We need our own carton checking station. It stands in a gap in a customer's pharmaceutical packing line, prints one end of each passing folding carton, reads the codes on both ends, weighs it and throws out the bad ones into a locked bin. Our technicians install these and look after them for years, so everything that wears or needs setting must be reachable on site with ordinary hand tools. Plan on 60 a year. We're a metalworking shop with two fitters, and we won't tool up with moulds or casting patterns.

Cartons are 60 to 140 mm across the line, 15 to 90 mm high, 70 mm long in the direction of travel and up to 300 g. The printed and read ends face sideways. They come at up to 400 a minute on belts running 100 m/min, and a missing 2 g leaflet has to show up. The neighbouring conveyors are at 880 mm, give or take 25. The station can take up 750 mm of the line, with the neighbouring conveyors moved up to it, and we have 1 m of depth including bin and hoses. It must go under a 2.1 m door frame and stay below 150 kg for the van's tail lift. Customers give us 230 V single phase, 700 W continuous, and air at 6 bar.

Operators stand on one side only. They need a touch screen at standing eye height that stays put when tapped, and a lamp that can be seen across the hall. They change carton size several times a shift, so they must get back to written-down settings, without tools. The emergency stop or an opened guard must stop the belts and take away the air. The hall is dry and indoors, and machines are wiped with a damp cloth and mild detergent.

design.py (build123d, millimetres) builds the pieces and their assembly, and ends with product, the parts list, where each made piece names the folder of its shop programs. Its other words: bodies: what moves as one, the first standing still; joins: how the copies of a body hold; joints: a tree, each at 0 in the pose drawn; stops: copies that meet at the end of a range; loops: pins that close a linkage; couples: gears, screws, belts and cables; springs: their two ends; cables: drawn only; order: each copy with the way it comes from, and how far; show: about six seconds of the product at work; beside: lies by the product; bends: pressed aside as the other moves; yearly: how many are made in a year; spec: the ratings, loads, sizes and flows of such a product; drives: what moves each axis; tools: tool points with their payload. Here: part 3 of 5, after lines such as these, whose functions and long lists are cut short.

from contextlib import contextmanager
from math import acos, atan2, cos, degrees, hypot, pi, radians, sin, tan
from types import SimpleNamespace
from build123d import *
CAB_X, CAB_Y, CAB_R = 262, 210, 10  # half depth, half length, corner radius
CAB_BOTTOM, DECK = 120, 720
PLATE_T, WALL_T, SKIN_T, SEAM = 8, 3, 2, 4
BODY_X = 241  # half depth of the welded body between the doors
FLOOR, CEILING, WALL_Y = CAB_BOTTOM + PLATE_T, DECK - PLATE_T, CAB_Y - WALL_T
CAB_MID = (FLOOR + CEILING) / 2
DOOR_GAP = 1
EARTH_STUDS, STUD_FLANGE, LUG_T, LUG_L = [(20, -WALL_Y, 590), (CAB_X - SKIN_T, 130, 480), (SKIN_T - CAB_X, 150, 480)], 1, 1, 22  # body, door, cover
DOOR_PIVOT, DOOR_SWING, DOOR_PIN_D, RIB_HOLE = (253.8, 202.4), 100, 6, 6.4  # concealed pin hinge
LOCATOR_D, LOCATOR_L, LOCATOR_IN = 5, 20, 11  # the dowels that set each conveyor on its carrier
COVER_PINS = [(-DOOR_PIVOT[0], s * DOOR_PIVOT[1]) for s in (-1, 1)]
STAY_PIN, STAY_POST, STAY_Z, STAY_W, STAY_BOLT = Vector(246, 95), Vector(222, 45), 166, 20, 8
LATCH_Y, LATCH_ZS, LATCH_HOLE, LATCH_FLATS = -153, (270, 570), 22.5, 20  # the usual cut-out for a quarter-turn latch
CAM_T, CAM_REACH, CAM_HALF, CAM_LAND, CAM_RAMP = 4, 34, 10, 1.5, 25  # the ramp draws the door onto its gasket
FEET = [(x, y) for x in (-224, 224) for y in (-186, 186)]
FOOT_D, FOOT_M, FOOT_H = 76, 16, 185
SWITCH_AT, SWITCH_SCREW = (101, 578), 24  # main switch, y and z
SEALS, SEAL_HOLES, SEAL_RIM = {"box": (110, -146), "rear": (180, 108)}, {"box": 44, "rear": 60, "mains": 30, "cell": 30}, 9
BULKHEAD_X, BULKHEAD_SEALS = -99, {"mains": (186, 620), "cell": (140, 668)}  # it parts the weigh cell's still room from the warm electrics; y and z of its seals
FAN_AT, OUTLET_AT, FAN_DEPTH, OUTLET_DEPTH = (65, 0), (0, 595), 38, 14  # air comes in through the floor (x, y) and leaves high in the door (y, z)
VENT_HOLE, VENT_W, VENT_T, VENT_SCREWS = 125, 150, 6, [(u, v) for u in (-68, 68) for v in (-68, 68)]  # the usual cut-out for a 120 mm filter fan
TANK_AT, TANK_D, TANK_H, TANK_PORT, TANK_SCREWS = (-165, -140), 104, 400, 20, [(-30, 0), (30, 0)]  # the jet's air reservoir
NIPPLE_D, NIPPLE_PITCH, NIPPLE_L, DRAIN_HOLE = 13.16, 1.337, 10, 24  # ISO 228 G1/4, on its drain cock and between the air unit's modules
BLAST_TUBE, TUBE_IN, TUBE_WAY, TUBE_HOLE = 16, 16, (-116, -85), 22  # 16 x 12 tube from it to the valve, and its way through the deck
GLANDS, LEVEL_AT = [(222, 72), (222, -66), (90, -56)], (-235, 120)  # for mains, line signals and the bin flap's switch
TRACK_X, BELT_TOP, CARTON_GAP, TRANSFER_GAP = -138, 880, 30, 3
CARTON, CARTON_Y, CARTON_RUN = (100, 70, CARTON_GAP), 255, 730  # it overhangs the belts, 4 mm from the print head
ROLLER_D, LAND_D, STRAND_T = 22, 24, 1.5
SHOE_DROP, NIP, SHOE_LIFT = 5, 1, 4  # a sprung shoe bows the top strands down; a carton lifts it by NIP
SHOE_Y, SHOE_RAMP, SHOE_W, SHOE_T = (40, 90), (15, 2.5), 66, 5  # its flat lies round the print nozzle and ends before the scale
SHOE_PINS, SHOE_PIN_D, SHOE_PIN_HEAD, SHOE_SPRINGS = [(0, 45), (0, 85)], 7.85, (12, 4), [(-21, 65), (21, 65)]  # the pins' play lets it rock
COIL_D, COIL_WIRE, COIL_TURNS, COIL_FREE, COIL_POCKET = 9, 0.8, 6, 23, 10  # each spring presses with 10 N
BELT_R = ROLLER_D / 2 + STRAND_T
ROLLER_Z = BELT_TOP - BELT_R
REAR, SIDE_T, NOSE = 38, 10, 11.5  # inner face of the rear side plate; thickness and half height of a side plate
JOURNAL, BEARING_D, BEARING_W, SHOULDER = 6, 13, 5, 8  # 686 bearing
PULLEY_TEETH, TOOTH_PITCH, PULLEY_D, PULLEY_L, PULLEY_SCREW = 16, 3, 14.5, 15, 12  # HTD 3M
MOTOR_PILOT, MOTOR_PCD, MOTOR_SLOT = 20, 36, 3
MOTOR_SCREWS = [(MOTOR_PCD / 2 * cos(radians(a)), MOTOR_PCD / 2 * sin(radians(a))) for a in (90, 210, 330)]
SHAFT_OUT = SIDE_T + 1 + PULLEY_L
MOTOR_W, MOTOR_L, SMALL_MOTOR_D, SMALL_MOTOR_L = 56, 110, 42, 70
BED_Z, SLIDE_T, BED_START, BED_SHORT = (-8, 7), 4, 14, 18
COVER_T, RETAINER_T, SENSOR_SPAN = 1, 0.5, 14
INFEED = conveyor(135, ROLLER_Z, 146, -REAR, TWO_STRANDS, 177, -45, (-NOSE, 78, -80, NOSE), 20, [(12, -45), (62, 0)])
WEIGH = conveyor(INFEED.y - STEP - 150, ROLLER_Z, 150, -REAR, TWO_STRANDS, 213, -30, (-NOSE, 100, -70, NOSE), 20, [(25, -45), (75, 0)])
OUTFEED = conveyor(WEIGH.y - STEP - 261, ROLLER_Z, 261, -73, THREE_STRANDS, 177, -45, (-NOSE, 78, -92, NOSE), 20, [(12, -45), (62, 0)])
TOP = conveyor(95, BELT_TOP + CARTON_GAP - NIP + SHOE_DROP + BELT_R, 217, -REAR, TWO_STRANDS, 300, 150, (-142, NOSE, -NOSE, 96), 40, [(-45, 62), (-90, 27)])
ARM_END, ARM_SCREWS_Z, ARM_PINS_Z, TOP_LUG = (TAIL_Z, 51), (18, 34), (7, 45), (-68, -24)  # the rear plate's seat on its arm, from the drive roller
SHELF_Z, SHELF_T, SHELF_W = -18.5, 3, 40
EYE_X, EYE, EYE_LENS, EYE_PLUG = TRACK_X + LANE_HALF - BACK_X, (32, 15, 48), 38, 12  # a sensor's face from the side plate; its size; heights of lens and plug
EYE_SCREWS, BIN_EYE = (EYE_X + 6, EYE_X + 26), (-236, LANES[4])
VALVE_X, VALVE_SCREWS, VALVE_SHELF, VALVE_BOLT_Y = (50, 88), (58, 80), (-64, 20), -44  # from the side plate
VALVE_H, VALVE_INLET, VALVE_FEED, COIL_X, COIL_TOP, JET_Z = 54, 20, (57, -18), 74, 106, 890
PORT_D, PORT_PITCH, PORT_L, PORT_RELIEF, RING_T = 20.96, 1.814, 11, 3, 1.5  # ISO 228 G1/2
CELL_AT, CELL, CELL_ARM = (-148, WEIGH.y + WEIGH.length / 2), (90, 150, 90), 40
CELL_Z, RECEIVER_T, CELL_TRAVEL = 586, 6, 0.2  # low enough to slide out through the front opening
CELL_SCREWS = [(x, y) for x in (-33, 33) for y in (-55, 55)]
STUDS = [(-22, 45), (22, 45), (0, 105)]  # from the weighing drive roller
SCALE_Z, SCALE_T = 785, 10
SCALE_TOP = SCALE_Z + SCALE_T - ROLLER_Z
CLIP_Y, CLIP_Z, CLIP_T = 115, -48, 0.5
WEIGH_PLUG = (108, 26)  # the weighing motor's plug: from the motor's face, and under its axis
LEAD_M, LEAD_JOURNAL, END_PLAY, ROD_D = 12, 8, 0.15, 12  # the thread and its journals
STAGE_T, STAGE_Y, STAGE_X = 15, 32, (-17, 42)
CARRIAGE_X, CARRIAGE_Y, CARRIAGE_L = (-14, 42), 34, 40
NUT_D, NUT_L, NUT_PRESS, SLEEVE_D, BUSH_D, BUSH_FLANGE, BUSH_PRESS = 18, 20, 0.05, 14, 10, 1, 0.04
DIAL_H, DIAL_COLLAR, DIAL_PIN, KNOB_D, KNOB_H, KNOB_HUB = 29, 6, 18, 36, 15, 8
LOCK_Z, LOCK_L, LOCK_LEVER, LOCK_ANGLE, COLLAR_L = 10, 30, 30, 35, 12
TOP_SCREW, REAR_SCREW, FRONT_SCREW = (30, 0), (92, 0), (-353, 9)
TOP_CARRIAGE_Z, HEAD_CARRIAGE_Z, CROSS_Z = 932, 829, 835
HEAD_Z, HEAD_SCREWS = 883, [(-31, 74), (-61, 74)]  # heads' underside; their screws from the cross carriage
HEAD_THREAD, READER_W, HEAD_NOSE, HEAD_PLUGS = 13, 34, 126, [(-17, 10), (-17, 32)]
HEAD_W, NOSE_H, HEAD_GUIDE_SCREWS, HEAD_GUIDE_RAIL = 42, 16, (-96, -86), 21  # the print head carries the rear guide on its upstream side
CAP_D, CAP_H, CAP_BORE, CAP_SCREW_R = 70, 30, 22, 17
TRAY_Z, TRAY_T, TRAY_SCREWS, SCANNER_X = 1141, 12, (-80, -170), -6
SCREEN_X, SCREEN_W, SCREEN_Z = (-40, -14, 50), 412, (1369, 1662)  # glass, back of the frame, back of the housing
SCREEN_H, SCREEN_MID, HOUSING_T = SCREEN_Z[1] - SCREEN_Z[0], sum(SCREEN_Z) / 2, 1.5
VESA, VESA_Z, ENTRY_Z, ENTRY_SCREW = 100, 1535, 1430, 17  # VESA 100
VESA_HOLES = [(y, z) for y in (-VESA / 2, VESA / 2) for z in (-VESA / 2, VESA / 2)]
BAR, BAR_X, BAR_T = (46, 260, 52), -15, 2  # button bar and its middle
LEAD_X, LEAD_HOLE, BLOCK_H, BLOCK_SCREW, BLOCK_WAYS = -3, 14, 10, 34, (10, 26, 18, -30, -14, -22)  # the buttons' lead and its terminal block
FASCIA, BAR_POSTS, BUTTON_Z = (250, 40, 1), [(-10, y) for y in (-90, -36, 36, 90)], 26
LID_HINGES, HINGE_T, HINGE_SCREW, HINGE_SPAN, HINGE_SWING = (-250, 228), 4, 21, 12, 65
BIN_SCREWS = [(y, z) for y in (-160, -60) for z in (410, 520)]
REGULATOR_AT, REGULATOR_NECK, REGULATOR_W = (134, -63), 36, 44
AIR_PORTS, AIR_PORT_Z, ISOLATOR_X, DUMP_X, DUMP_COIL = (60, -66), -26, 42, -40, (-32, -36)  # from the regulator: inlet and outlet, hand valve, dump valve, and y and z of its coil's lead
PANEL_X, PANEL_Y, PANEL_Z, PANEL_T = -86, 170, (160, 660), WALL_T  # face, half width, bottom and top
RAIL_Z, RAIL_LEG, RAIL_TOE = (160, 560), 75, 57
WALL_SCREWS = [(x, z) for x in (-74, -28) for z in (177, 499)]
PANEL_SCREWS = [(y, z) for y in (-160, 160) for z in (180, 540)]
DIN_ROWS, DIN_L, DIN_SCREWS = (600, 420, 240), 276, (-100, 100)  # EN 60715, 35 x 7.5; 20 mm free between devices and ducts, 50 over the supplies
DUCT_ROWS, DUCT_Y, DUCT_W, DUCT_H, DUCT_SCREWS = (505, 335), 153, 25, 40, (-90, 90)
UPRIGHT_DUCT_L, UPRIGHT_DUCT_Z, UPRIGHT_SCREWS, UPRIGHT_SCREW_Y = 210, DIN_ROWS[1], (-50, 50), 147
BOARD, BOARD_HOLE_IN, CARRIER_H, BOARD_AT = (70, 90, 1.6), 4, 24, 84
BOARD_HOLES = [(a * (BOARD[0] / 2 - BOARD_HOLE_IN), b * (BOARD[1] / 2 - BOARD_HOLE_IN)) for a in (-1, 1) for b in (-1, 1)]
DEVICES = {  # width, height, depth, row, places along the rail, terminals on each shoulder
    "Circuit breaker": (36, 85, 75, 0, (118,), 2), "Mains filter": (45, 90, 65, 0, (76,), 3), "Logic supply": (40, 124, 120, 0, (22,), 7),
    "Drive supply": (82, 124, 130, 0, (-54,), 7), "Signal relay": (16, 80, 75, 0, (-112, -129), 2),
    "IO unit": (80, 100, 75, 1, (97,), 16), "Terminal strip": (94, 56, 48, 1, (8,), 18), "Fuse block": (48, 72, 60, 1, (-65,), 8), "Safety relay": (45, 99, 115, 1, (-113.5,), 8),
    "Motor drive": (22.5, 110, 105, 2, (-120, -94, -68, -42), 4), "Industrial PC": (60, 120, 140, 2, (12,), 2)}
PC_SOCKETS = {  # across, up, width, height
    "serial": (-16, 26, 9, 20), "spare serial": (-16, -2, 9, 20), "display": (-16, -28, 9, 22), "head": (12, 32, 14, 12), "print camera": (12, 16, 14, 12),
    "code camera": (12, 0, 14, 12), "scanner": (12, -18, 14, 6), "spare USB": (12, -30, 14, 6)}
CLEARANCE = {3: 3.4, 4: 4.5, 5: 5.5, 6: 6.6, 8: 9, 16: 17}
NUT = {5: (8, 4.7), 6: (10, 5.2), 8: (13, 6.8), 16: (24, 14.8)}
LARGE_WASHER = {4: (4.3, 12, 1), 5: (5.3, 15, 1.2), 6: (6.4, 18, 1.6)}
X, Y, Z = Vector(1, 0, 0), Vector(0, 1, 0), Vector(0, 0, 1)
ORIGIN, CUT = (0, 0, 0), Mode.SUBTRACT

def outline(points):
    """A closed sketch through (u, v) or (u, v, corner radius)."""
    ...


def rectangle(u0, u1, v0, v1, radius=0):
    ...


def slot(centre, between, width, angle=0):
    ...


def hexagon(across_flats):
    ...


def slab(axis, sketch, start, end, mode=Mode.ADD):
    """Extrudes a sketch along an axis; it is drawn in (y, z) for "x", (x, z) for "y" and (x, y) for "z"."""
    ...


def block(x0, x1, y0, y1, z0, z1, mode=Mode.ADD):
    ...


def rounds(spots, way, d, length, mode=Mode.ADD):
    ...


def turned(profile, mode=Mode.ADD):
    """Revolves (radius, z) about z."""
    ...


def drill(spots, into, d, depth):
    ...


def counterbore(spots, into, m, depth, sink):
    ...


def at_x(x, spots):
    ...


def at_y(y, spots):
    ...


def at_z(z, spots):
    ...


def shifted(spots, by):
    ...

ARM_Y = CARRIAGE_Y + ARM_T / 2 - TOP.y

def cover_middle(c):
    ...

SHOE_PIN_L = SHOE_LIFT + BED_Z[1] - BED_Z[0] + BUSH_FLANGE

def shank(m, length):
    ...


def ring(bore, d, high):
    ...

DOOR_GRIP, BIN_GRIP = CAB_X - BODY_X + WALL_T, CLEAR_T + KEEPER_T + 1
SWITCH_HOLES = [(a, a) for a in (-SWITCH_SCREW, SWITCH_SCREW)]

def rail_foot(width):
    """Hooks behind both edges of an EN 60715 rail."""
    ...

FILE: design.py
def pole_y(name, pole):
    """Terminals count from 1, toward +y."""
    width, poles = DEVICES[name][0], DEVICES[name][5]
    return (pole - 0.5) * width / poles - width / 2


def din_device(name, nose=0, sides=(-1, 1)):
    """A rail device with a row of terminals on each shoulder, or on one only."""
    width, high, depth, _, _, poles = DEVICES[name]
    step, face = depth - 14, high / 2 - 16
    rail_foot(width)
    slab("y", outline([(7.5, -high / 2), (step, -high / 2), (step, -face), (depth, -face), (depth, face), (step, face), (step, high / 2), (7.5, high / 2)]), -width / 2, width / 2)
    drill([(step, pole_y(name, k + 1), s * (high / 2 - 5)) for k in range(poles) for s in sides], -X, min(6, 0.7 * width / poles), 4)
    if nose:
        block(depth, depth + nose, 3 - width / 2, width / 2 - 3, -4, 6)


def make_circuit_breaker():
    with BuildPart() as device:
        din_device("Circuit breaker", 9)
    return device.part


def make_mains_filter():
    with BuildPart() as device:
        din_device("Mains filter")
    return device.part


def make_safety_relay():
    with BuildPart() as device:
        din_device("Safety relay")
    return device.part


def make_signal_relay():
    with BuildPart() as device:
        din_device("Signal relay")
    return device.part


def make_terminal_strip():
    with BuildPart() as device:
        din_device("Terminal strip")
    return device.part


def make_fuse_block():
    with BuildPart() as device:
        din_device("Fuse block", 6)
    return device.part


def make_logic_supply():
    with BuildPart() as device:
        din_device("Logic supply", sides=[-1])
    return device.part


def make_drive_supply():
    with BuildPart() as device:
        din_device("Drive supply", sides=[-1])
    return device.part


def make_io_unit():
    with BuildPart() as device:
        din_device("IO unit")
    return device.part


def make_motor_drive():
    with BuildPart() as device:
        din_device("Motor drive")
    return device.part


def make_industrial_pc():
    depth = DEVICES["Industrial PC"][2]
    with BuildPart() as device:
        din_device("Industrial PC", sides=[1])
        for y, z, w, h in PC_SOCKETS.values():
            block(depth - 6, depth, y - w / 2, y + w / 2, z - h / 2, z + h / 2, CUT)
    return device.part


def make_board_carrier():
    with BuildPart() as carrier:
        rail_foot(BOARD[0])
        block(7.5, 12, -BOARD[0] / 2, BOARD[0] / 2, -BOARD[1] / 2, BOARD[1] / 2)
        rounds(at_x(12, BOARD_HOLES), X, 7, CARRIER_H - 12)
        drill(at_x(CARRIER_H, BOARD_HOLES), -X, 3, 10)
    return carrier.part


# ---------------------------------------------------------------- bought: drives
def make_bearing_inner_ring():
    return ring(JOURNAL, 8.2, BEARING_W)


def make_bearing_outer_ring():
    return ring(8.3, BEARING_D, BEARING_W)


def make_pulley():
    r = PULLEY_D / 2
    with BuildPart() as pulley:
        turned([(JOURNAL / 2, 0), (9, 0), (9, 1), (r, 1), (r, 8), (9, 8), (9, 9), (6, 9), (6, PULLEY_L), (JOURNAL / 2, PULLEY_L)])
        with Locations((0, 0, 4.5)), PolarLocations(r - 0.3, PULLEY_TEETH):
            Cylinder(0.85, 7, mode=CUT)
        drill([(6, 0, PULLEY_SCREW)], -X, 3, 6)
    return pulley.part


def band(centres, d, thickness, width):
    """An endless belt about the origin and a second wheel along y."""
    with BuildPart() as belt:
        slab("x", slot((centres / 2, 0), centres, d + 2 * thickness), -width / 2, width / 2)
        slab("x", slot((centres / 2, 0), centres, d), -width / 2, width / 2, CUT)
    return belt.part


def make_short_toothed_belt():
    return band(INFEED.centres, PULLEY_D, 1.3, 6)


def make_weigh_toothed_belt():
    return band(WEIGH.centres, PULLEY_D, 1.3, 6)


def make_top_toothed_belt():
    return band(TOP.centres, PULLEY_D, 1.3, 6)


def strand(c):
    return band(c.length, ROLLER_D, STRAND_T, c.strands[1])


def make_infeed_strand():
    return strand(INFEED)


def make_weigh_strand():
    return strand(WEIGH)


def make_outfeed_strand():
    return strand(OUTFEED)


def round_shoe(r):
    """The line round the top belt's rollers, at this radius, and under its shoe."""
    (y0, y1), end, low = SHOE_Y, TOP.length, r + SHOE_DROP
    a, b = (atan2(low, run) + acos(r / hypot(run, low)) for run in (y0, end - y1))
    start, stop = (r * cos(a), -r * sin(a)), (end - r * cos(b), -r * sin(b))
    with BuildSketch() as shape:
        with BuildLine():
            Polyline(start, (y0, -low), (y1, -low), stop)
            ThreePointArc(stop, (end + r, 0), (end, r))
            Line((end, r), (0, r))
            ThreePointArc((0, r), (-r, 0), start)
        make_face()
    return shape.sketch


def make_top_strand():
    half = TOP.strands[1] / 2
    with BuildPart() as belt:
        slab("x", round_shoe(BELT_R), -half, half)
        slab("x", round_shoe(ROLLER_D / 2), -half, half, CUT)
    return belt.part


def motor_inside(length):
    rounds([ORIGIN], -X, MOTOR_PILOT, 2)
    drill([(-2, 0, 0)], X, JOURNAL + 0.1, length - 8)
    drill([(12, 0, 0)], X, 22.6, length - 40)
    drill(at_x(0, MOTOR_SCREWS), X, 4, 9)


def motor_shaft(length):
    with BuildPart() as shaft:
        rounds([(-SHAFT_OUT, 0, 0)], X, JOURNAL, SHAFT_OUT + length - 11)
        rounds([(12.1, 0, 0)], X, 22, length - 40.2)
    return shaft.part


PLUG_Y, PLUG_END = -MOTOR_W / 2 - 15, 88


def make_servo_motor():
    half = MOTOR_W / 2
    with BuildPart() as motor:
        slab("x", rectangle(-half, half, -half, half, 7), 0, MOTOR_L - 22)
        rounds([(MOTOR_L - 22, 0, 0)], X, MOTOR_W - 4, 22)
        motor_inside(MOTOR_L)
        drill([(16, -half, 0)], Y, 16, 5)
    return motor.part


def make_motor_plug():
    """The motor's right-angle M17 connector."""
    with BuildPart() as plug:
        slab("x", rectangle(PLUG_Y - 12, -MOTOR_W / 2, -13, 13, 3), 4, 28)
        rounds([(16, -MOTOR_W / 2, 0)], Y, 16, 5)
        for x, d, length in ((28, 19, 8), (36, 23, 12), (48, 20, 6), (54, 22, 14), (68, 15, PLUG_END - 68)):
            rounds([(x, PLUG_Y, 0)], X, d, length)
    return plug.part


def make_servo_motor_shaft():
    return motor_shaft(MOTOR_L)


def make_weigh_motor():
    with BuildPart() as motor:
        rounds([ORIGIN], X, SMALL_MOTOR_D, SMALL_MOTOR_L)
        motor_inside(SMALL_MOTOR_L)
    return motor.part


def make_weigh_motor_plug():
    """The motor's right-angle M12 connector; it is pulled before the conveyor is lifted off."""
    x, drop = WEIGH_PLUG
    with BuildPart() as plug:
        rounds([(SMALL_MOTOR_L, 0, 0)], X, 12, x - SMALL_MOTOR_L)
        rounds([(x - 20, 0, 0)], X, 16, 28)
        rounds([(x, 0, 0)], -Z, 13, drop)
    return plug.part


def make_weigh_motor_shaft():
    return motor_shaft(SMALL_MOTOR_L)


RAM_X = TRACK_X - CELL_AT[0]


def make_weigh_cell():
    with BuildPart() as cell:
        slab("z", rectangle(-CELL[0] / 2, CELL[0] / 2, -CELL[1] / 2, CELL[1] / 2, 6), 0, CELL[2])
        block(RAM_X - 31, RAM_X + 31, -41, 41, CELL[2] - 8, CELL[2], CUT)
        block(RAM_X - 15.05, RAM_X + 15.05, -15.05, 15.05, 20, CELL[2], CUT)
        block(RAM_X - 25, RAM_X + 25, -25, 25, 20 - CELL_TRAVEL, 30 + CELL_TRAVEL, CUT)
        drill(at_z(0, CELL_SCREWS), Z, 6, 16)
    return cell.part


def make_load_receiver():
    top = CELL[2] + RECEIVER_T
    with BuildPart() as receiver:
        block(RAM_X - 30, RAM_X + 30, -40, 40, CELL[2] - 6, top)
        block(RAM_X - 15, RAM_X + 15, -15, 15, 20, top)
        block(RAM_X - 24, RAM_X + 24, -24, 24, 20, 30)
        drill(at_z(top, shifted(STUDS, (RAM_X, WEIGH.y - CELL_AT[1]))), -Z, 6, 11)
    return receiver.part


def make_conveyor_clip():
    """The conveyor pushes its ramp aside on the way down; a finger does to let it go."""
    t, hook = CLIP_T, CLIP_Z - SCALE_TOP + SCALE_T / 2
    with BuildPart() as clip:
        slab("y", outline([(0, -5), (t, -5), (t, hook + t), (-1.4, hook + t), (3.6, hook + 9), (3, hook + 9), (-2, hook + t), (-2, hook), (0, hook)]), -7, 7)
        drill([ORIGIN], X, CLEARANCE[4], 1)
    return clip.part

# ---------------------------------------------------------------- bought: adjusters, heads and air
def make_flanged_bush():
    r, seat = LEAD_JOURNAL / 2 + 0.025, (BUSH_D + BUSH_PRESS) / 2
    with BuildPart() as bush:
        turned([(r, -BUSH_FLANGE), (7.5, -BUSH_FLANGE), (7.5, 0), (seat, 0), (seat, 6.5), (r, 6.5)])
    return bush.part


def make_slide_bush():
    return ring(ROD_D + 0.1, SLEEVE_D + BUSH_PRESS, CARRIAGE_L)


def make_stop_collar():  # DIN 705 A12
    with BuildPart() as collar:
        turned([(ROD_D / 2, 0), (11, 0), (11, COLLAR_L), (ROD_D / 2, COLLAR_L)])
        drill([(11, 0, COLLAR_L / 2)], -X, 6, 11)
    return collar.part


def make_position_indicator():
    with BuildPart() as housing:
        slab("z", outline([(-16.5, -16.5, 16), (16.5, -16.5, 16), (16.5, 31, 3), (-16.5, 31, 3)]), 0, DIAL_H)
        slab("x", outline([(31, DIAL_H), (31, DIAL_H - 9), (22, DIAL_H)]), -16.5, 16.5, CUT)
        block(-11, 11, 30, 31, 8, 17, CUT)
        drill([ORIGIN], Z, 14.1, DIAL_H)
        rounds([(0, DIAL_PIN, 0)], -Z, 6, 5)
    return housing.part


def make_indicator_sleeve():
    with BuildPart() as sleeve:
        turned([(LEAD_JOURNAL / 2, 0.2), (7, 0.2), (7, DIAL_H + 0.1), (9, DIAL_H + 0.1), (9, DIAL_H + DIAL_COLLAR), (LEAD_JOURNAL / 2, DIAL_H + DIAL_COLLAR)])
        drill([(9, 0, DIAL_H + DIAL_COLLAR / 2)], -X, 3, 9)
    return sleeve.part


def make_spindle_lock():
    with BuildPart() as lock:
        shank(5, LOCK_L)
        turned([(0, 0), (4, 0), (4, 4), (7, 5), (7, 12, 2), (0, 12)])
        slab("z", outline([(0, -4), (LOCK_LEVER, -3, 2.5), (LOCK_LEVER, 3, 2.5), (0, 4)]), 6, 11)
    return lock.part


HEAD_UP, READER_PLUGS, CAMERA_PLUGS = HEAD_Z - CROSS_Z, (10, 26), (-80, -62)  # each head has a data plug and one for supply and trigger
HEAD_GUIDE_SEATS = [(x, HEAD_W, HEAD_UP + NOSE_H / 2) for x in HEAD_GUIDE_SCREWS]


def make_print_head():
    """Thermal inkjet head with its cartridge; it lies about its bracket's face."""
    with BuildPart() as head:
        slab("y", outline([(-102, HEAD_UP), (-8, HEAD_UP), (-8, HEAD_UP + 62, 2), (-96, HEAD_UP + 62, 4), (-102, HEAD_UP + 30, 4)]), 0, HEAD_W)
        slab("y", rectangle(-HEAD_NOSE, -96, HEAD_UP, HEAD_UP + NOSE_H, 2), 6, 36)  # the nose goes in between the two belts' side plates
        slab("y", outline([(-92, HEAD_UP + 60), (-26, HEAD_UP + 60), (-26, HEAD_UP + 100, 5), (-78, HEAD_UP + 100, 5)]), 11, 31)
        rounds(at_z(HEAD_UP + 62, HEAD_PLUGS), Z, 13, 26)
        block(-HEAD_NOSE, 1 - HEAD_NOSE, 14, 28, HEAD_UP + 2, HEAD_UP + 14, CUT)
        drill(at_y(0, HEAD_SCREWS), Y, 5, HEAD_THREAD)
        drill(HEAD_GUIDE_SEATS, -Y, 4, 9)
    return head.part


def make_print_camera():
    """Small code reader that checks the fresh print; it lies about its bracket's face, on the head's screws."""
    with BuildPart() as camera:
        slab("y", rectangle(-70, -20, HEAD_UP, HEAD_UP + 36, 3), -READER_W, 0)
        drill([(-70, -READER_W / 2, HEAD_UP + 12)], X, 16, 1.5)
        rounds([(-20, -READER_W / 2, HEAD_UP + z) for z in READER_PLUGS], X, 12, 14)
        drill(at_y(0, HEAD_SCREWS), -Y, CLEARANCE[5], READER_W)
    return camera.part


def make_code_camera():
    """Code reader with its light, for the code that the carton comes with; it lies about its bracket's face."""
    with BuildPart() as camera:
        slab("y", rectangle(-86, -16, HEAD_UP, HEAD_UP + 52, 3), -108, 0)
        slab("x", rectangle(-98, -10, HEAD_UP + 6, HEAD_UP + 40, 4), -86, -84, CUT)
        rounds([(-84, -54, HEAD_UP + 20)], -X, 22, 1.5)
        rounds([(-16, y, HEAD_UP + 20) for y in CAMERA_PLUGS], X, 14, 16)
        drill(at_y(0, HEAD_SCREWS), -Y, 5, HEAD_THREAD)
    return camera.part


def make_light_barrier():
    length, width, high = EYE
    with BuildPart() as sensor:
        slab("y", rectangle(EYE_X, EYE_X + length, 0, high, 2), -width / 2, width / 2)
        drill([(EYE_X, 0, EYE_LENS + z) for z in (-4, 4)], X, 6, 0.8)
        rounds([(EYE_X + length, 0, EYE_PLUG)], X, 9, 12)
        drill([(x, 0, 0) for x in EYE_SCREWS], Z, 3, 10)
    return sensor.part


JET_UP = JET_Z - (ROLLER_Z + SHELF_Z + SHELF_T)


def make_reject_valve():
    """The reservoir's tube plugs into its foot; the thin hose on top fills the reservoir through the same chamber."""
    with BuildPart() as valve:
        slab("z", rectangle(*VALVE_X, -24, 24, 5), 0, VALVE_H)
        slab("z", rectangle(VALVE_INLET - 13, VALVE_X[1], -15, 15, 5), 0, 22)
        drill([(VALVE_INLET, 0, 0)], Z, BLAST_TUBE, TUBE_IN)
        drill([(VALVE_X[0], 0, JET_UP)], X, PORT_D, PORT_L + 1)
        drill([(x, 0, 0) for x in VALVE_SCREWS], Z, 3, 8)
        rounds([(*VALVE_FEED, VALVE_H)], Z, 10, 12)
        rounds([(COIL_X, 0, VALVE_H)], Z, 9, 30)
    return valve.part


def make_valve_coil():
    with BuildPart() as coil:
        slab("z", rectangle(COIL_X - 13, COIL_X + 13, -13, 13, 4), VALVE_H, COIL_TOP - 18)
        rounds([(COIL_X, 0, VALVE_H)], Z, 14, COIL_TOP - VALVE_H)
        drill([(COIL_X, 0, VALVE_H)], Z, 9, 30)
    return coil.part


def make_air_reservoir():
    r = TANK_D / 2
    with BuildPart() as tank:
        turned([(0, 0), (r - 10, 0), (r - 10, 12), (r, 20, 10), (r, TANK_H, 30), (13, TANK_H), (13, TANK_H + TANK_PORT), (0, TANK_H + TANK_PORT)])
        drill([(0, 0, TANK_H + TANK_PORT)], -Z, BLAST_TUBE, TUBE_IN)
        drill(at_z(0, TANK_SCREWS), Z, 6, 10)
        drill([ORIGIN], Z, NIPPLE_D, NIPPLE_L + 1)
    return tank.part


def make_drain_cock():
    with BuildPart() as cock:
        turned([(0, NIPPLE_L), (NIPPLE_D / 2, NIPPLE_L), (NIPPLE_D / 2, 0), (4, 0), (4, -48), (0, -48)])
        slab("z", hexagon(17), -36, 0)
        rounds([(0, 0, -26)], -X, 8, 14)
        slab("x", slot((0, -26), 18, 8), -20, -14)
    return cock.part


def make_air_regulator():
    """Filter regulator with gauge; its neck passes up through the bridge plate."""
    half = REGULATOR_W / 2
    with BuildPart() as unit:
        slab("z", rectangle(-half, half, -half, half, 4), -52, 0)
        rounds([ORIGIN], Z, REGULATOR_NECK, STAGE_T + 10)
        rounds([(-8, -half, -22)], -Y, 30, 16)
        drill([(-8, -half - 16, -22)], Y, 26, 1.5)
        for s in (-1, 1):
            drill([(s * half, 0, AIR_PORT_Z)], X * -s, NIPPLE_D, NIPPLE_L + 1)
        rounds([(0, 0, STAGE_T + 10)], Z, 20, 20)
        drill([(0, 0, -52)], Z, 32, 8)
    return unit.part


def make_isolating_valve():
    """Turned off, it lets the air out of all that follows it, and takes a padlock. The pressure switch is in its foot. Its knob is drawn on."""
    with BuildPart() as valve:
        slab("z", rectangle(REGULATOR_W / 2, AIR_PORTS[0] - 6, -16, 16, 3), -58, -2)
        rounds([(AIR_PORTS[0], 0, AIR_PORT_Z)], -X, 14, 6)
        rounds([(REGULATOR_W / 2, 0, AIR_PORT_Z)], -X, NIPPLE_D, NIPPLE_L)
        rounds([(ISOLATOR_X, 0, -2)], Z, 24, 12)
        slab("y", rectangle(ISOLATOR_X - 12, ISOLATOR_X + 12, 8, 28, 4), -3, 3)
        drill([(ISOLATOR_X, -3, 19)], Y, 7, 6)
    return valve.part


def make_dump_valve():
    """Without current it shuts the supply off, and empties reservoir and tube through its silencer."""
    with BuildPart() as valve:
        slab("z", rectangle(AIR_PORTS[1] + 8, -REGULATOR_W / 2, -20, 20, 4), -52, -2)
        rounds([(AIR_PORTS[1], 0, AIR_PORT_Z)], X, 14, 8)
        rounds([(-REGULATOR_W / 2, 0, AIR_PORT_Z)], X, NIPPLE_D, NIPPLE_L)
        slab("y", rectangle(DUMP_X - 11, DUMP_X + 11, DUMP_COIL[1], -8, 3), DUMP_COIL[0] - 10, -20)
        rounds([(DUMP_X, 0, -52)], -Z, 16, 28)
    return valve.part


def make_regulator_knob():
    with BuildPart() as knob:
        turned([(0, STAGE_T + 30), (10, STAGE_T + 30), (10, STAGE_T + 10), (17, STAGE_T + 10), (16, 76, 3), (0, 76)])
        with Locations((0, 0, 62)), PolarLocations(17.2, 12):
            Cylinder(1.8, 34, mode=CUT)
    return knob.part


def make_filter_bowl():
    with BuildPart() as bowl:
        turned([(14, -44), (16, -44), (16, -52), (19, -52), (18, -128, 12), (5, -128), (5, -142), (0, -142), (0, -122), (14, -122, 8)])
    return bowl.part


def make_air_coupling():
    with BuildPart() as coupling:
        rounds([(-14, 0, 0)], X, 17, 34)
        rounds([(0, 0, -16)], Z, 18, 32)
    return coupling.part


def make_scanner_plug():
    with BuildPart() as plug:
        turned([(0, -11), (23, -11, 6), (23, 11, 8), (0, 11)])
    return plug.part


def make_mains_plug():
    with BuildPart() as plug:
        slab("z", outline([(-24, -18, 5), (24, -18, 5), (12, 26, 8), (-12, 26, 8)]), -11, 11)
        for x, y in ((-11, -8), (11, -8), (0, 14)):
            block(x - 2, x + 2, y - 3, y + 3, 11, 29)
    return plug.part


def make_line_plug():
    with BuildPart() as plug:
        slab("y", outline([(0, -7), (0, 7), (-14, 9, 4), (-24, 16, 4), (-54, 16, 4), (-54, -32, 4), (-28, -32, 4), (-14, -10, 4)]), -8, 8)
    return plug.part


# ---------------------------------------------------------------- bought: terminal, column and guard fittings
GLASS_IN, GLASS_ROOM = 5, 1.5


def make_touch_panel():
    """About the middle of its front face."""
    frame, back, up = SCREEN_X[1] - SCREEN_X[0], SCREEN_X[2] - HOUSING_T - SCREEN_X[0], VESA_Z - SCREEN_MID
    with BuildPart() as panel:
        slab("x", rectangle(-SCREEN_W / 2, SCREEN_W / 2, -SCREEN_H / 2, SCREEN_H / 2, 4), 0, frame)
        slab("x", rectangle(GLASS_IN - SCREEN_W / 2, SCREEN_W / 2 - GLASS_IN, GLASS_IN - SCREEN_H / 2, SCREEN_H / 2 - GLASS_IN, 2), 0, 3, CUT)
        block(frame, back, -160, 160, up - 68, up + 100)
        drill(at_x(back, shifted(VESA_HOLES, (0, up))), -X, 4, 12)
        drill([(BAR_X + x - SCREEN_X[0], y, -SCREEN_H / 2) for x, y in BAR_POSTS], Z, 4, 9)
    return panel.part


def make_touch_glass():
    y, z = SCREEN_W / 2 - GLASS_IN - GLASS_ROOM, SCREEN_H / 2 - GLASS_IN - GLASS_ROOM
    with BuildPart() as glass:
        slab("x", rectangle(-y, y, -z, z, 2), 0, 3)
        slab("x", rectangle(-179, 179, -100, 112), 0, 0.3, CUT)
    return glass.part


def button(head):
    """A 22 mm device: the panel's face is z = 0."""
    turned([(0, -30), (10, -30), (10, -14), (11, -14), (11, 0), *head])


FLUSH_HEAD = [(14.5, 0), (14.5, 2), (13, 4), (11, 4), (11, 3), (0, 3)]


def make_white_button():
    with BuildPart() as device:
        button(FLUSH_HEAD)
    return device.part


def make_blue_button():
    return make_white_button()


def make_key_switch():
    with BuildPart() as device:
        button(FLUSH_HEAD)
        block(-4, 4, -1, 1, 0, 3, CUT)
    return device.part


def make_stop_button():
    with BuildPart() as device:
        button([(14, 0), (14, 6), (11, 6), (11, 9), (15, 9), (15, 23, 4), (0, 23)])
    return device.part


def make_button_terminals():
    with BuildPart() as terminals:
        slab("z", rectangle(-6, 6, -BLOCK_SCREW - 4, BLOCK_SCREW + 4, 1), 0, BLOCK_H)
        drill([(0, s * BLOCK_SCREW, 0) for s in (-1, 1)], Z, 3, 8)
    return terminals.part


def make_cable_entry():
    with BuildPart() as entry:
        slab("x", rectangle(-18, 18, -24, 24, 4), 0, 12)
        drill([(0, 0, z) for z in (-4.5, 4.5)], X, 7, 12)
        counterbore([(12, 0, s * ENTRY_SCREW) for s in (-1, 1)], -X, 4, 12, 4)
    return entry.part


LAMP_STEM, LAMP_BASE, LENS_H = 57, 92, 30


def make_signal_tower():
    with BuildPart() as tower:
        turned([(5, 0), (36, 0), (36, 12, 3), (12.5, 12), (12.5, LAMP_STEM), (31, LAMP_STEM, 6), (31, LAMP_BASE), (25, LAMP_BASE), (25, LAMP_BASE + 4), (0, LAMP_BASE + 4), (0, LAMP_STEM), (5, LAMP_STEM)])
        drill([(s * CAP_SCREW_R, 0, 0) for s in (-1, 1)], Z, 4, 10)
    return tower.part


def lens(spigot=4):
    with BuildPart() as piece:
        turned([(0, 4), (25, 4), (25, 0), (30, 0), (31, 1), (31, LENS_H - 1), (30, LENS_H), (25, LENS_H), (25, LENS_H + spigot), (0, LENS_H + spigot)])
    return piece.part


def make_green_lens():
    return lens()


def make_amber_lens():
    return lens()


def make_red_lens():
    return lens(1)


def lofted(rows):
    """A smooth body along y through rounded sections (y, half width, bottom, top)."""
    loft([Plane.XZ.offset(-y) * rectangle(-w, w, z0, z1, 0.8 * min(w, (z1 - z0) / 2)) for y, w, z0, z1 in rows])


def make_hand_scanner():
    """The scanner lying in its charging cradle."""
    with BuildPart() as scanner:
        slab("z", outline([(-25, -200, 14), (25, -200, 14), (40, -120, 40), (37, -40, 20), (-37, -40, 20), (-40, -120, 40)]), 0, 22)
        lofted([(-38, 22, 12, 40), (-62, 31, 10, 68), (-92, 34, 10, 90), (-120, 29, 14, 78), (-150, 19, 16, 56), (-180, 16, 14, 46), (-203, 15, 12, 40)])
        for x in (-30, 22):
            slab("x", outline([(-156, 15), (-92, 15), (-112, 70, 30), (-124, 112, 4), (-146, 55, 30)]), x, x + 8)
        drill([(0, y, 0) for y in TRAY_SCREWS], Z, 4, 10)
    return scanner.part


HINGE_W, HINGE_L, HINGE_LUG = 40, 30, 10


def make_hinge_fixed_leaf():
    """About its pin; the fins stop the other leaf."""
    t, lean, back = HINGE_T, radians(HINGE_SWING), 3
    fin = [(0, 0), (-10 * cos(lean), 10 * sin(lean)), (back * sin(lean) - 10 * cos(lean), 10 * sin(lean) + back * cos(lean)), (back * sin(lean), back * cos(lean))]
    with BuildPart() as leaf:
        block(-t, 0, -HINGE_W / 2, HINGE_W / 2, -HINGE_L, -t - 0.5)
        for y in (-HINGE_W / 2, HINGE_W / 2 - HINGE_LUG):
            rounds([(0, y, 0)], Y, 2 * t, HINGE_LUG)
            block(0.5 - t, 0, y, y + HINGE_LUG, -t - 1, 0)
            slab("y", outline(fin), y, y + HINGE_LUG)
        rounds([(0, -HINGE_W / 2, 0)], Y, 4, HINGE_W)
        drill([(0, s * HINGE_SPAN, -HINGE_SCREW) for s in (-1, 1)], -X, CLEARANCE[4], t)
    return leaf.part


def make_hinge_moving_leaf():
    t, half = HINGE_T, HINGE_W / 2 - HINGE_LUG - 0.1
    with BuildPart() as leaf:
        block(-HINGE_L, -t - 1.5, -HINGE_W / 2, HINGE_W / 2, -t, 0)
        rounds([(0, -half, 0)], Y, 2 * t, 2 * half)
        block(-t - 2, 0, -half, half, 0.5 - t, 0)
        drill([(0, -half, 0)], Y, 4.1, 2 * half)
        drill([(-HINGE_SCREW, s * HINGE_SPAN, 0) for s in (-1, 1)], -Z, CLEARANCE[4], t)
    return leaf.part


def make_flap_fixed_leaf():
    return make_hinge_fixed_leaf()


def make_flap_moving_leaf():
    return make_hinge_moving_leaf()


def make_lid_switch():
    with BuildPart() as switch:
        slab("y", rectangle(-18, 18, -12, 8, 2), -13, 0)
        drill([(s * 11, 0, 0) for s in (-1, 1)], -Y, 4, 9)
    return switch.part


def make_lid_magnet():
    with BuildPart() as magnet:
        slab("z", rectangle(-18, 18, -15, -2, 2), -5, 0)
    return magnet.part


def make_carton():
    with BuildPart() as carton:
        Box(*CARTON, align=(Align.CENTER, Align.CENTER, Align.MIN))
    return carton.part


# ---------------------------------------------------------------- where each copy goes, in the order of assembly
PLACES, BODIES, ORDER, JOINS, JOINTS, STOPS, LOOPS, COUPLES, DRIVES, SPRINGS = {}, {"frame": []}, [], [], [], [], [], [], [], []
NOW = SimpleNamespace(frame=Location(), body="frame", steps=ORDER)


def facing(at, z, x=None):
    return Location(Plane(at, x_dir=x, z_dir=z))


def point(at):
    return [round(v, 3) for v in (NOW.frame * Pos(at)).position]


def heading(way):
    return [round(v, 6) + 0 for v in (NOW.frame * Pos(way)).position - NOW.frame.position]


def place(name, at, body=None):
    PLACES.setdefault(name, []).append(NOW.frame * (at if isinstance(at, Location) else Pos(at)))
    copy = f"{name}-{len(PLACES[name])}"
    BODIES.setdefault(body or NOW.body, []).append(copy)
    return copy


def step(copies, way=None, travel=0):
    """way: the side that it comes from, a list of moves from its place outward, or a word for what is fitted in place."""
    how = {} if way is None else {"in_place": way} if isinstance(way, str) else {"path": [heading(w) for w in way]} if isinstance(way, list) else {"from": heading(way), "travel": travel}
    NOW.steps.append({"put": copies, **how})
    return copies


def put(name, at, way=None, travel=0, body=None):
    return step([place(name, at, body)], way, travel)[0]


def put_all(name, ats, way, travel, body=None):
    return step([place(name, at, body) for at in ats], way, travel)


def screws(kind, m, length, spots, out, body=None, travel=None):
    """Screws and set screws go in with medium threadlocker, but none where it would craze the acrylic."""
    return put_all(f"{kind} M{m}x{length}", [facing(p, out) for p in spots], out, travel or length + 4, body)


def join(how, first, *others):
    JOINS.extend([first, other, how] for other in others)


@contextmanager
def within(frame=Location(), body=None, group=None, way=None, travel=0):
    """Places what follows in a frame of its own; a group is built aside and then put in as one."""
    before = (NOW.frame, NOW.body, NOW.steps)
    NOW.frame, NOW.body, NOW.steps = NOW.frame * frame, body or NOW.body, [] if group else NOW.steps
    yield
    steps = NOW.steps
    NOW.frame, NOW.body, NOW.steps = before
    if group:
        NOW.steps.append({"group": group, "steps": steps})
        step([f"@{group}"], way, travel)


def joint(kind, name, at, axis, on=None, **more):
    """The body that a joint moves bears the joint's name."""
    JOINTS.append({"name": name, "type": kind, "on": on or NOW.body, "moves": name, "at": point(at), "axis": heading(axis), **more})


def stops(name, *ends):
    STOPS.extend({"joint": name, "at": at, "between": [a, b]} for at, a, b in ends)


def build_latch(name, kind, at, grip, panel_t):
    """A quarter-turn latch; its cam points along x."""
    with within(at):
        unit = step([place(kind, ORIGIN), place(f"{kind} spindle", ORIGIN, name)], Z, grip + 8)
        put("Panel nut", (0, 0, -panel_t - 5), -Z, grip + 8)
        put("Latch cam", (0, 0, -grip - CAM_T), -Z, 8, name)
        screws("Button screw", 5, 10, washered(5, [(0, 0, -grip - CAM_T)], -Z, name), -Z, name)
        joint("hinge", name, ORIGIN, Z, range=[0, 90], holds_by=unit)


def build_earth(wall, at, out, toward):
    with within(facing(at, out, toward)):
        join("weld", wall, put("Earth stud", ORIGIN, Z, 15))
        for name, z in (("Earth lug", 0), ("Lock washer", LUG_T), ("Nut M6", LUG_T + 0.7)):
            put(name, (0, 0, STUD_FLANGE + z), Z, 15)


def washered(m, spots, out, body=None):
    """Spreads a screw's load; gives the places on top of the washers."""
    put_all(f"Large washer M{m}", [facing(p, out) for p in spots], out, 12, body)
    return [Vector(p) + out * LARGE_WASHER[m][2] for p in spots]


def locators(carrier, spots, out):
    join("press", carrier, *put_all(f"Dowel {LOCATOR_D}x{LOCATOR_L}", [facing(Vector(p) - out * LOCATOR_IN, out) for p in spots], out, LOCATOR_L))


def build_vent(name, at, body=None):
    with within(at, body):
        put(name, ORIGIN, -Z, FAN_DEPTH + 5)
        screws("Button screw", 5, 16, at_z(-VENT_T, VENT_SCREWS), -Z)


def build_cabinet():
    with within(group="cabinet"):  # TIG welded, seams ground flush
        base = put("Base plate", (0, 0, CAB_BOTTOM))
        post = put("Stay post", STAY_POST + Z * FLOOR, Z, 50)
        join("weld", base, post, *put_all("Nut M16", [Pos(*spot, FLOOR) * Rot(0, 0, 30) for spot in FEET], Z, 50))
        pedestal = put("Cell pedestal", (*CELL_AT, FLOOR), Z, 50)
        cell_plate = put("Cell plate", (*CELL_AT, CELL_Z - PLATE_T), Z, 50)
        join("weld", pedestal, base, cell_plate)
        bulkhead = put("Bulkhead", (BULKHEAD_X, 0, FLOOR), X, 50)
        sides = [put("Infeed side", (0, WALL_Y, FLOOR), Y, 50), put("Outfeed side", (0, -CAB_Y, FLOOR), -Y, 50)]
        build_earth(sides[1], EARTH_STUDS[0], Y, -X)
        frames = [put("Door frame", (-BODY_X, 0, CAB_MID), -X, 50), put("Door frame", (BODY_X - WALL_T, 0, CAB_MID), X, 50)]
        deck = put("Deck", (0, 0, CEILING), Z, 50)
        join("weld", deck, put("Scale curb", (TRACK_X, WEIGH.y + WEIGH.length / 2, DECK), Z, 50))
        join("weld", bulkhead, base, deck, cell_plate)
        for side in sides:
            join("weld", side, base, deck, bulkhead, cell_plate, *frames)
        for frame, out in zip(frames, (-X, X)):
            lip = put("Door lip", facing(out * BODY_X + Z * CAB_MID, out, -Z), out, 30)
            join("weld", frame, base, deck, lip)
    for k, spot in enumerate(FEET):
        with within(Pos(*spot), group=f"foot {k + 1}", way=-Z, travel=80):
            put("Levelling foot", ORIGIN)
            put("Nut M16", Pos(0, 0, CAB_BOTTOM - NUT[FOOT_M][1]) * Rot(0, 0, 30), Z, 85)
    join("snap", deck, *[put(f"{seal.title()} cable seal", (*at, CEILING), Z, 15) for seal, at in SEALS.items()], put("Tube grommet", (*TUBE_WAY, CEILING), Z, 15))
    join("snap", bulkhead, *[put(f"{seal.title()} cable seal", facing((BULKHEAD_X + SKIN_T, *at), -X, Y), -X, 15) for seal, at in BULKHEAD_SEALS.items()])
    put_all("Cable gland", at_z(DECK, GLANDS), Z, 12)
    join("glue", deck, put("Bubble level", (*LEVEL_AT, DECK), Z, 10))
    put("Light barrier", (BIN_EYE[0] - EYE_X, BIN_EYE[1], DECK), Z, 20)
    screws("Button screw", 3, 16, [(BIN_EYE[0] - EYE_X + x, BIN_EYE[1], CEILING) for x in EYE_SCREWS], -Z, travel=80)
    put("Air reservoir", (*TANK_AT, FLOOR), [Z * 32, Y * 22, -X * 200])
    screws("Screw", 6, 16, at_z(CAB_BOTTOM, shifted(TANK_SCREWS, TANK_AT)), -Z)
    put("Drain cock", (*TANK_AT, FLOOR), -Z, 25)
    build_vent("Filter fan", Pos(*FAN_AT, CAB_BOTTOM))
    return base, deck, lip


def build_ribs(skin, out):
    join("weld", skin, *put_all("Door rib", [facing(out * CAB_X + Z * z, Z, out) for z in (FLOOR + DOOR_GAP, CEILING - DOOR_GAP - WALL_T)], -out, 30))


def build_door(base, deck, lip):
    put("Door washer", (*DOOR_PIVOT, FLOOR), X, 20)
    pin, post = STAY_PIN + Z * STAY_Z, STAY_POST + Z * STAY_Z
    with within(body="service door", group="door", way=[Y * 13, X * 160]):
        door = put("Service door", facing((CAB_X, 0, CAB_MID), -X, Z))
        build_ribs(door, X)
        join("weld", door, put("Stay lug", pin, -X, 30))
        build_earth(door, EARTH_STUDS[1], -X, Z)
        gasket = put("Door gasket", facing((CAB_X - SKIN_T, 0, CAB_MID), -X, Z), -X, 30)
        join("glue", door, gasket)
        outlet = facing((CAB_X, *OUTLET_AT), -X, Z)
        join("press", door, *put_all("Clinch nut M5", [outlet * Pos(p) for p in at_z(SKIN_T, VENT_SCREWS)], -X, 25))
        joint("hinge", "service door", (*DOOR_PIVOT, CAB_MID), Z, "frame", range=[0, DOOR_SWING], holds_by="hand", after={"lower latch": 90, "upper latch": 90})
        for name, z in zip(("lower latch", "upper latch"), LATCH_ZS):
            build_latch(name, "Door latch", facing((CAB_X, LATCH_Y, z), X, -Y), DOOR_GRIP, SKIN_T)
        stay = put("Door stay", facing(pin, Z, post - pin), Z, 20, "door stay")
        put("Shoulder screw", pin, Z, 20)
        joint("hinge", "door stay", pin, Z)
    join("press", base, put("Dowel 6x16", (*DOOR_PIVOT, CAB_BOTTOM), -Z, 30))
    join("press", deck, put("Dowel 6x16", (*DOOR_PIVOT, DECK - 16), Z, 30))
    bolt = put("Shoulder screw", post, [Z * (OUTLET_AT[1] - STAY_Z), X * 100])
    build_vent("Outlet filter", outlet, "service door")
    LOOPS.append({"between": ["door stay", "frame"], "type": "slot", "at": point(post), "axis": heading(Z), "along": heading((post - pin).normalized())})
    stops("service door", (0, gasket, lip), (DOOR_SWING, stay, bolt))


def build_cover():
    """It stands on two washers, and four set screws pin it. With the bin and the prop off, it comes away to free the weigh cell."""
    put_all("Door washer", at_z(FLOOR, COVER_PINS), -X, 20)
    with within(group="front", way=-X, travel=90):
        skin = facing((-CAB_X, 0, CAB_MID), X, -Z)
        cover = put("Front cover", skin)
        build_ribs(cover, -X)
        build_earth(cover, EARTH_STUDS[2], X, Z)
        with within(skin):
            join("press", cover, *put_all("Clinch nut M6", [(CAB_MID - z, y, SKIN_T) for y, z in BIN_SCREWS], Z, 25))
            join("glue", cover, put("Door gasket", (0, 0, SKIN_T), Z, 30))
        with within(skin * Pos(CAB_MID - SWITCH_AT[1], SWITCH_AT[0], 0)):
            switch = step([place("Main switch", ORIGIN), place("Main switch shaft", ORIGIN, "main switch")], Z, 50)
            put("Switch plate", ORIGIN, -Z, 30)
            screws("Screw", 4, 20, at_z(-8, SWITCH_HOLES), -Z)
            join("press", switch[1], put("Switch knob", ORIGIN, -Z, 20, "main switch"))  # it plugs onto the square, and its plate keeps it
            joint("hinge", "main switch", ORIGIN, Z, range=[0, 90], holds_by=switch)
    screws("Set screw", 6, 16, at_z(CAB_BOTTOM, COVER_PINS), -Z)
    screws("Set screw", 6, 16, at_z(DECK, COVER_PINS), Z)


def build_panel():
    for side in (1, -1):
        with within(group=f"rail {'in' if side > 0 else 'out'}", way=[Y * -60 * side, X * 400]):
            rail = put("Panel rail", facing((PANEL_X - 2 * PANEL_T, side * WALL_Y, sum(RAIL_Z) / 2), Z * -side, X))
            join("press", rail, *put_all("Clinch nut M5", [facing(p, Y * -side) for p in at_y(side * (WALL_Y - PANEL_T), WALL_SCREWS)], Y * -side, 10))
            join("press", rail, *put_all("Clinch nut M5", [facing((PANEL_X - 2 * PANEL_T, y, z), -X) for y, z in PANEL_SCREWS if y * side > 0], -X, 10))
        screws("Button screw", 5, 10, at_y(side * CAB_Y, WALL_SCREWS), Y * side)
    with within(Pos(PANEL_X, 0, 0), group="panel", way=[Z * 12, X * 400]):
        put("Mounting panel", (0, 0, PANEL_Z[0]))
        rails = put_all("DIN rail", [(0, 0, z) for z in DIN_ROWS], X, 20)
        screws("Button screw", 4, 6, [(1, y, z) for y in DIN_SCREWS for z in DIN_ROWS], X)
        row = sorted((y, name, size[3]) for name, size in DEVICES.items() for y in size[4])
        for y, name, k in row:
            join("clamp", rails[k], put(name, (0, y, DIN_ROWS[k]), Y, DIN_L))
        join("clamp", rails[2], put("Board carrier", (0, BOARD_AT, DIN_ROWS[2]), Y, 100))
        put("Interface board", facing((CARRIER_H, BOARD_AT, DIN_ROWS[2]), X, Y), X, 20)
        screws("Button screw", 3, 8, at_x(CARRIER_H + BOARD[2], shifted(BOARD_HOLES, (BOARD_AT, DIN_ROWS[2]))), X)
        put_all("Cross duct", [(0, 0, z) for z in DUCT_ROWS], X, 150)
        put_all("Upright duct", [Pos(0, s * DUCT_Y, UPRIGHT_DUCT_Z) * Rot(90 * s, 0, 0) for s in (-1, 1)], X, 150)
        screws("Button screw", 4, 6, [(1.5, y, z) for y in DUCT_SCREWS for z in DUCT_ROWS] + [(1.5, s * UPRIGHT_SCREW_Y, UPRIGHT_DUCT_Z + z) for s in (-1, 1) for z in UPRIGHT_SCREWS], X)
    screws("Button screw", 5, 10, at_x(PANEL_X, PANEL_SCREWS), X)


def bearing(x, y, inner_body, outer_body, way):
    at = facing((x, y, 0), X)
    return step([place("Bearing inner ring", at, inner_body), place("Bearing outer ring", at, outer_body)], way, 40)


def build_shoe(bed):
    """Within the frame of the top bed, which lies upside down."""
    back, name = BED_Z[1] + SHOE_LIFT, "top shoe"
    bushes = put_all("Flanged bush", at_z(BED_Z[0], SHOE_PINS), -Z, 12)
    join("press", bed, *bushes)
    pins = put_all("Shoe pin", [facing(p, -Z) for p in at_z(back, SHOE_PINS)], -Z, SHOE_PIN_L + 4, name)
    for spot, spring in zip(SHOE_SPRINGS, put_all("Shoe spring", at_z(BED_Z[1] - COIL_POCKET, SHOE_SPRINGS), Z, 15)):
        SPRINGS.append({"copy": spring, "from": [NOW.body, point((*spot, BED_Z[1] - COIL_POCKET))], "to": [name, point((*spot, back))]})
    shoe = put("Top slide plate", (0, 0, back), Z, 15, name)
    screws("Countersunk screw", 4, 12, at_z(back + SHOE_T, SHOE_PINS), Z, name)
    joint("slide", name, (*SHOE_PINS[0], back), -Z, range=[0, SHOE_LIFT])
    stops(name, (0, pins[0], bushes[0]), (SHOE_LIFT, shoe, bed))

def build_conveyor(name, c, belt, motor, rated):
    """Within the frame of the drive roller; the drive side is closed last."""
    title, width, slung = name.title(), "Narrow" if c.front == -REAR else "Wide", c is not TOP
    drive, idler, rotor, fixed = f"{name} belt", f"{name} idler", f"{name} motor", NOW.body
    outside, up = c.front - SIDE_T, Z if slung else -Z
    if slung:
        put(f"{title} bed", ORIGIN)
        put(f"{title} slide plate", (0, 0, BED_Z[1]), Z, 10)
        screws("Countersunk screw", 4, 12, at_z(BED_Z[1] + SLIDE_T, c.bed_screws), Z)
    else:
        with within(Rot(0, 180, 0)):
            build_shoe(put("Top bed", ORIGIN))
    rear = put(f"{title} rear plate", (REAR, 0, 0), X, 20)
    screws("Screw", 5, 16, [(REAR + SIDE_T - 5, y, 0) for y in c.side_screws], X)
    if not slung:
        with within(group="top arm", way=X, travel=20):
            locators(put("Top arm", (TOP_SCREW[0] - TRACK_X, CARRIAGE_Y - c.y, TOP_CARRIAGE_Z - c.z)), [(REAR + SIDE_T, ARM_Y, z) for z in ARM_PINS_Z], -X)
        screws("Screw", 5, 16, [(REAR + 5, ARM_Y, z) for z in ARM_SCREWS_Z], -X)
    with within(group=f"{name} drive roller", way=-X, travel=140):
        roller = put(f"{width} drive roller", facing(ORIGIN, X), body=drive)
        rings = [bearing(REAR, 0, drive, fixed, X), bearing(c.front - BEARING_W, 0, drive, fixed, -X)]
    with within(group=f"{name} idler", way=-X, travel=140):
        idle = put(f"{width} idler", facing((0, c.length, 0), X, Z), body=idler)
        put(f"{width} axle", facing((0, c.length, 0), X, -Z), X, 140)
        for x, way in ((REAR - 1 - BEARING_W, X), (c.front + 1, -X)):
            inner, outer = bearing(x, c.length, fixed, idler, way)
            join("press", idle, outer)
    strands = put_all(f"{title} strand", [(x, 0, 0) for x in c.strands[0]], "wound", 0)  # endless: they slip on over the slack idler
    put(f"{title} front plate", (c.front, 0, 0), -X, 40)
    join("press", roller, *[inner for inner, _ in rings])
    join("press", rear, rings[0][1])
    screws("Screw", 5, 16, [(outside + 5, y, 0) for y in c.side_screws], -X)
    screws("Hexagon screw", 3, 16, [(x, c.length + NOSE, 0) for x in (outside + SIDE_T / 2, REAR + SIDE_T / 2)], Y)  # a spanner turns them from the side, in the gap between two conveyors
    seat = (c.front, *c.motor)
    unit = [place(motor, seat), place(f"{motor} shaft", seat, rotor)]
    step([*unit, place("Motor plug" if motor == "Servo motor" else f"{motor} plug", seat)], X, 130)
    screws("Screw", 4, 12, at_x(outside + 4, shifted(MOTOR_SCREWS, c.motor)), -X)
    pulleys = []
    for (y, z), body in ((c.motor, rotor), ((0, 0), drive)):
        pulleys.append(put("Pulley", facing((outside - 1, y, z), -X, up), -X, 20, body))
        screws("Set screw", 3, 3, [Vector(outside - 1 - PULLEY_SCREW, y, z) + up * 6], up, body)
    toothed = put(belt, Pos(outside - 5.5, 0, 0) * Rot(c.angle, 0, 0), "wound")  # endless: it slips on before the motor is drawn back
    screws("Hex spacer", 4, c.depth, at_x(outside, c.posts), -X)
    face = outside - c.depth - RETAINER_T - COVER_T
    with within(group=f"{name} drive cover", way=-X, travel=c.depth + 5):  # a fixed guard: it needs a key, and keeps its screws
        put(f"{title} drive cover", facing((face, *cover_middle(c)), X, Y))
        screws("Button screw", 4, 10, at_x(face, c.posts), -X)
        put_all("Retaining washer", [facing(p, X) for p in at_x(face + COVER_T, c.posts)], X, 12)
    joint("hinge", drive, ORIGIN, X)
    joint("hinge", idler, (0, c.length, 0), X)
    joint("hinge", rotor, seat, X)
    COUPLES.append({"follows": rotor, "drive": drive, "between": pulleys, "belt": toothed})
    COUPLES.append({"follows": idler, "drive": drive, "between": [idle, roller], "belt": strands[0]})
    DRIVES.append({"joint": drive, "by": unit, "rated": rated, "peak": 2 * rated, "speed": 9600, "brake": False})  # 1600 rpm gives 120 m/min


def build_shelf(kind, device, y, feet, bolt_y=0):
    with within(Pos(REAR + SIDE_T, y, SHELF_Z), group=f"{device} {len(PLACES.get(device, ())) + 1}", way=X, travel=12):
        put(kind, ORIGIN)
        unit = step([place(name, (0, 0, SHELF_T)) for name in ([device, "Valve coil"] if device == "Reject valve" else [device])], Z, 40)
        join("press", *unit)  # the valve comes with its coil held by a nut
        screws("Button screw", 3, 10, [(x, 0, 0) for x in feet], -Z)
        if device == "Reject valve":
            for name, x in (("Sealing ring", VALVE_X[0]), ("Jet nozzle", VALVE_X[0] - RING_T)):
                put(name, facing((x, 0, SHELF_T + JET_UP), -X), -X, 12)
    screws("Button screw", 4, 10, [(REAR + SIDE_T + SHELF_T, y + bolt_y + s * SENSOR_SPAN, 0) for s in (-1, 1)], X)
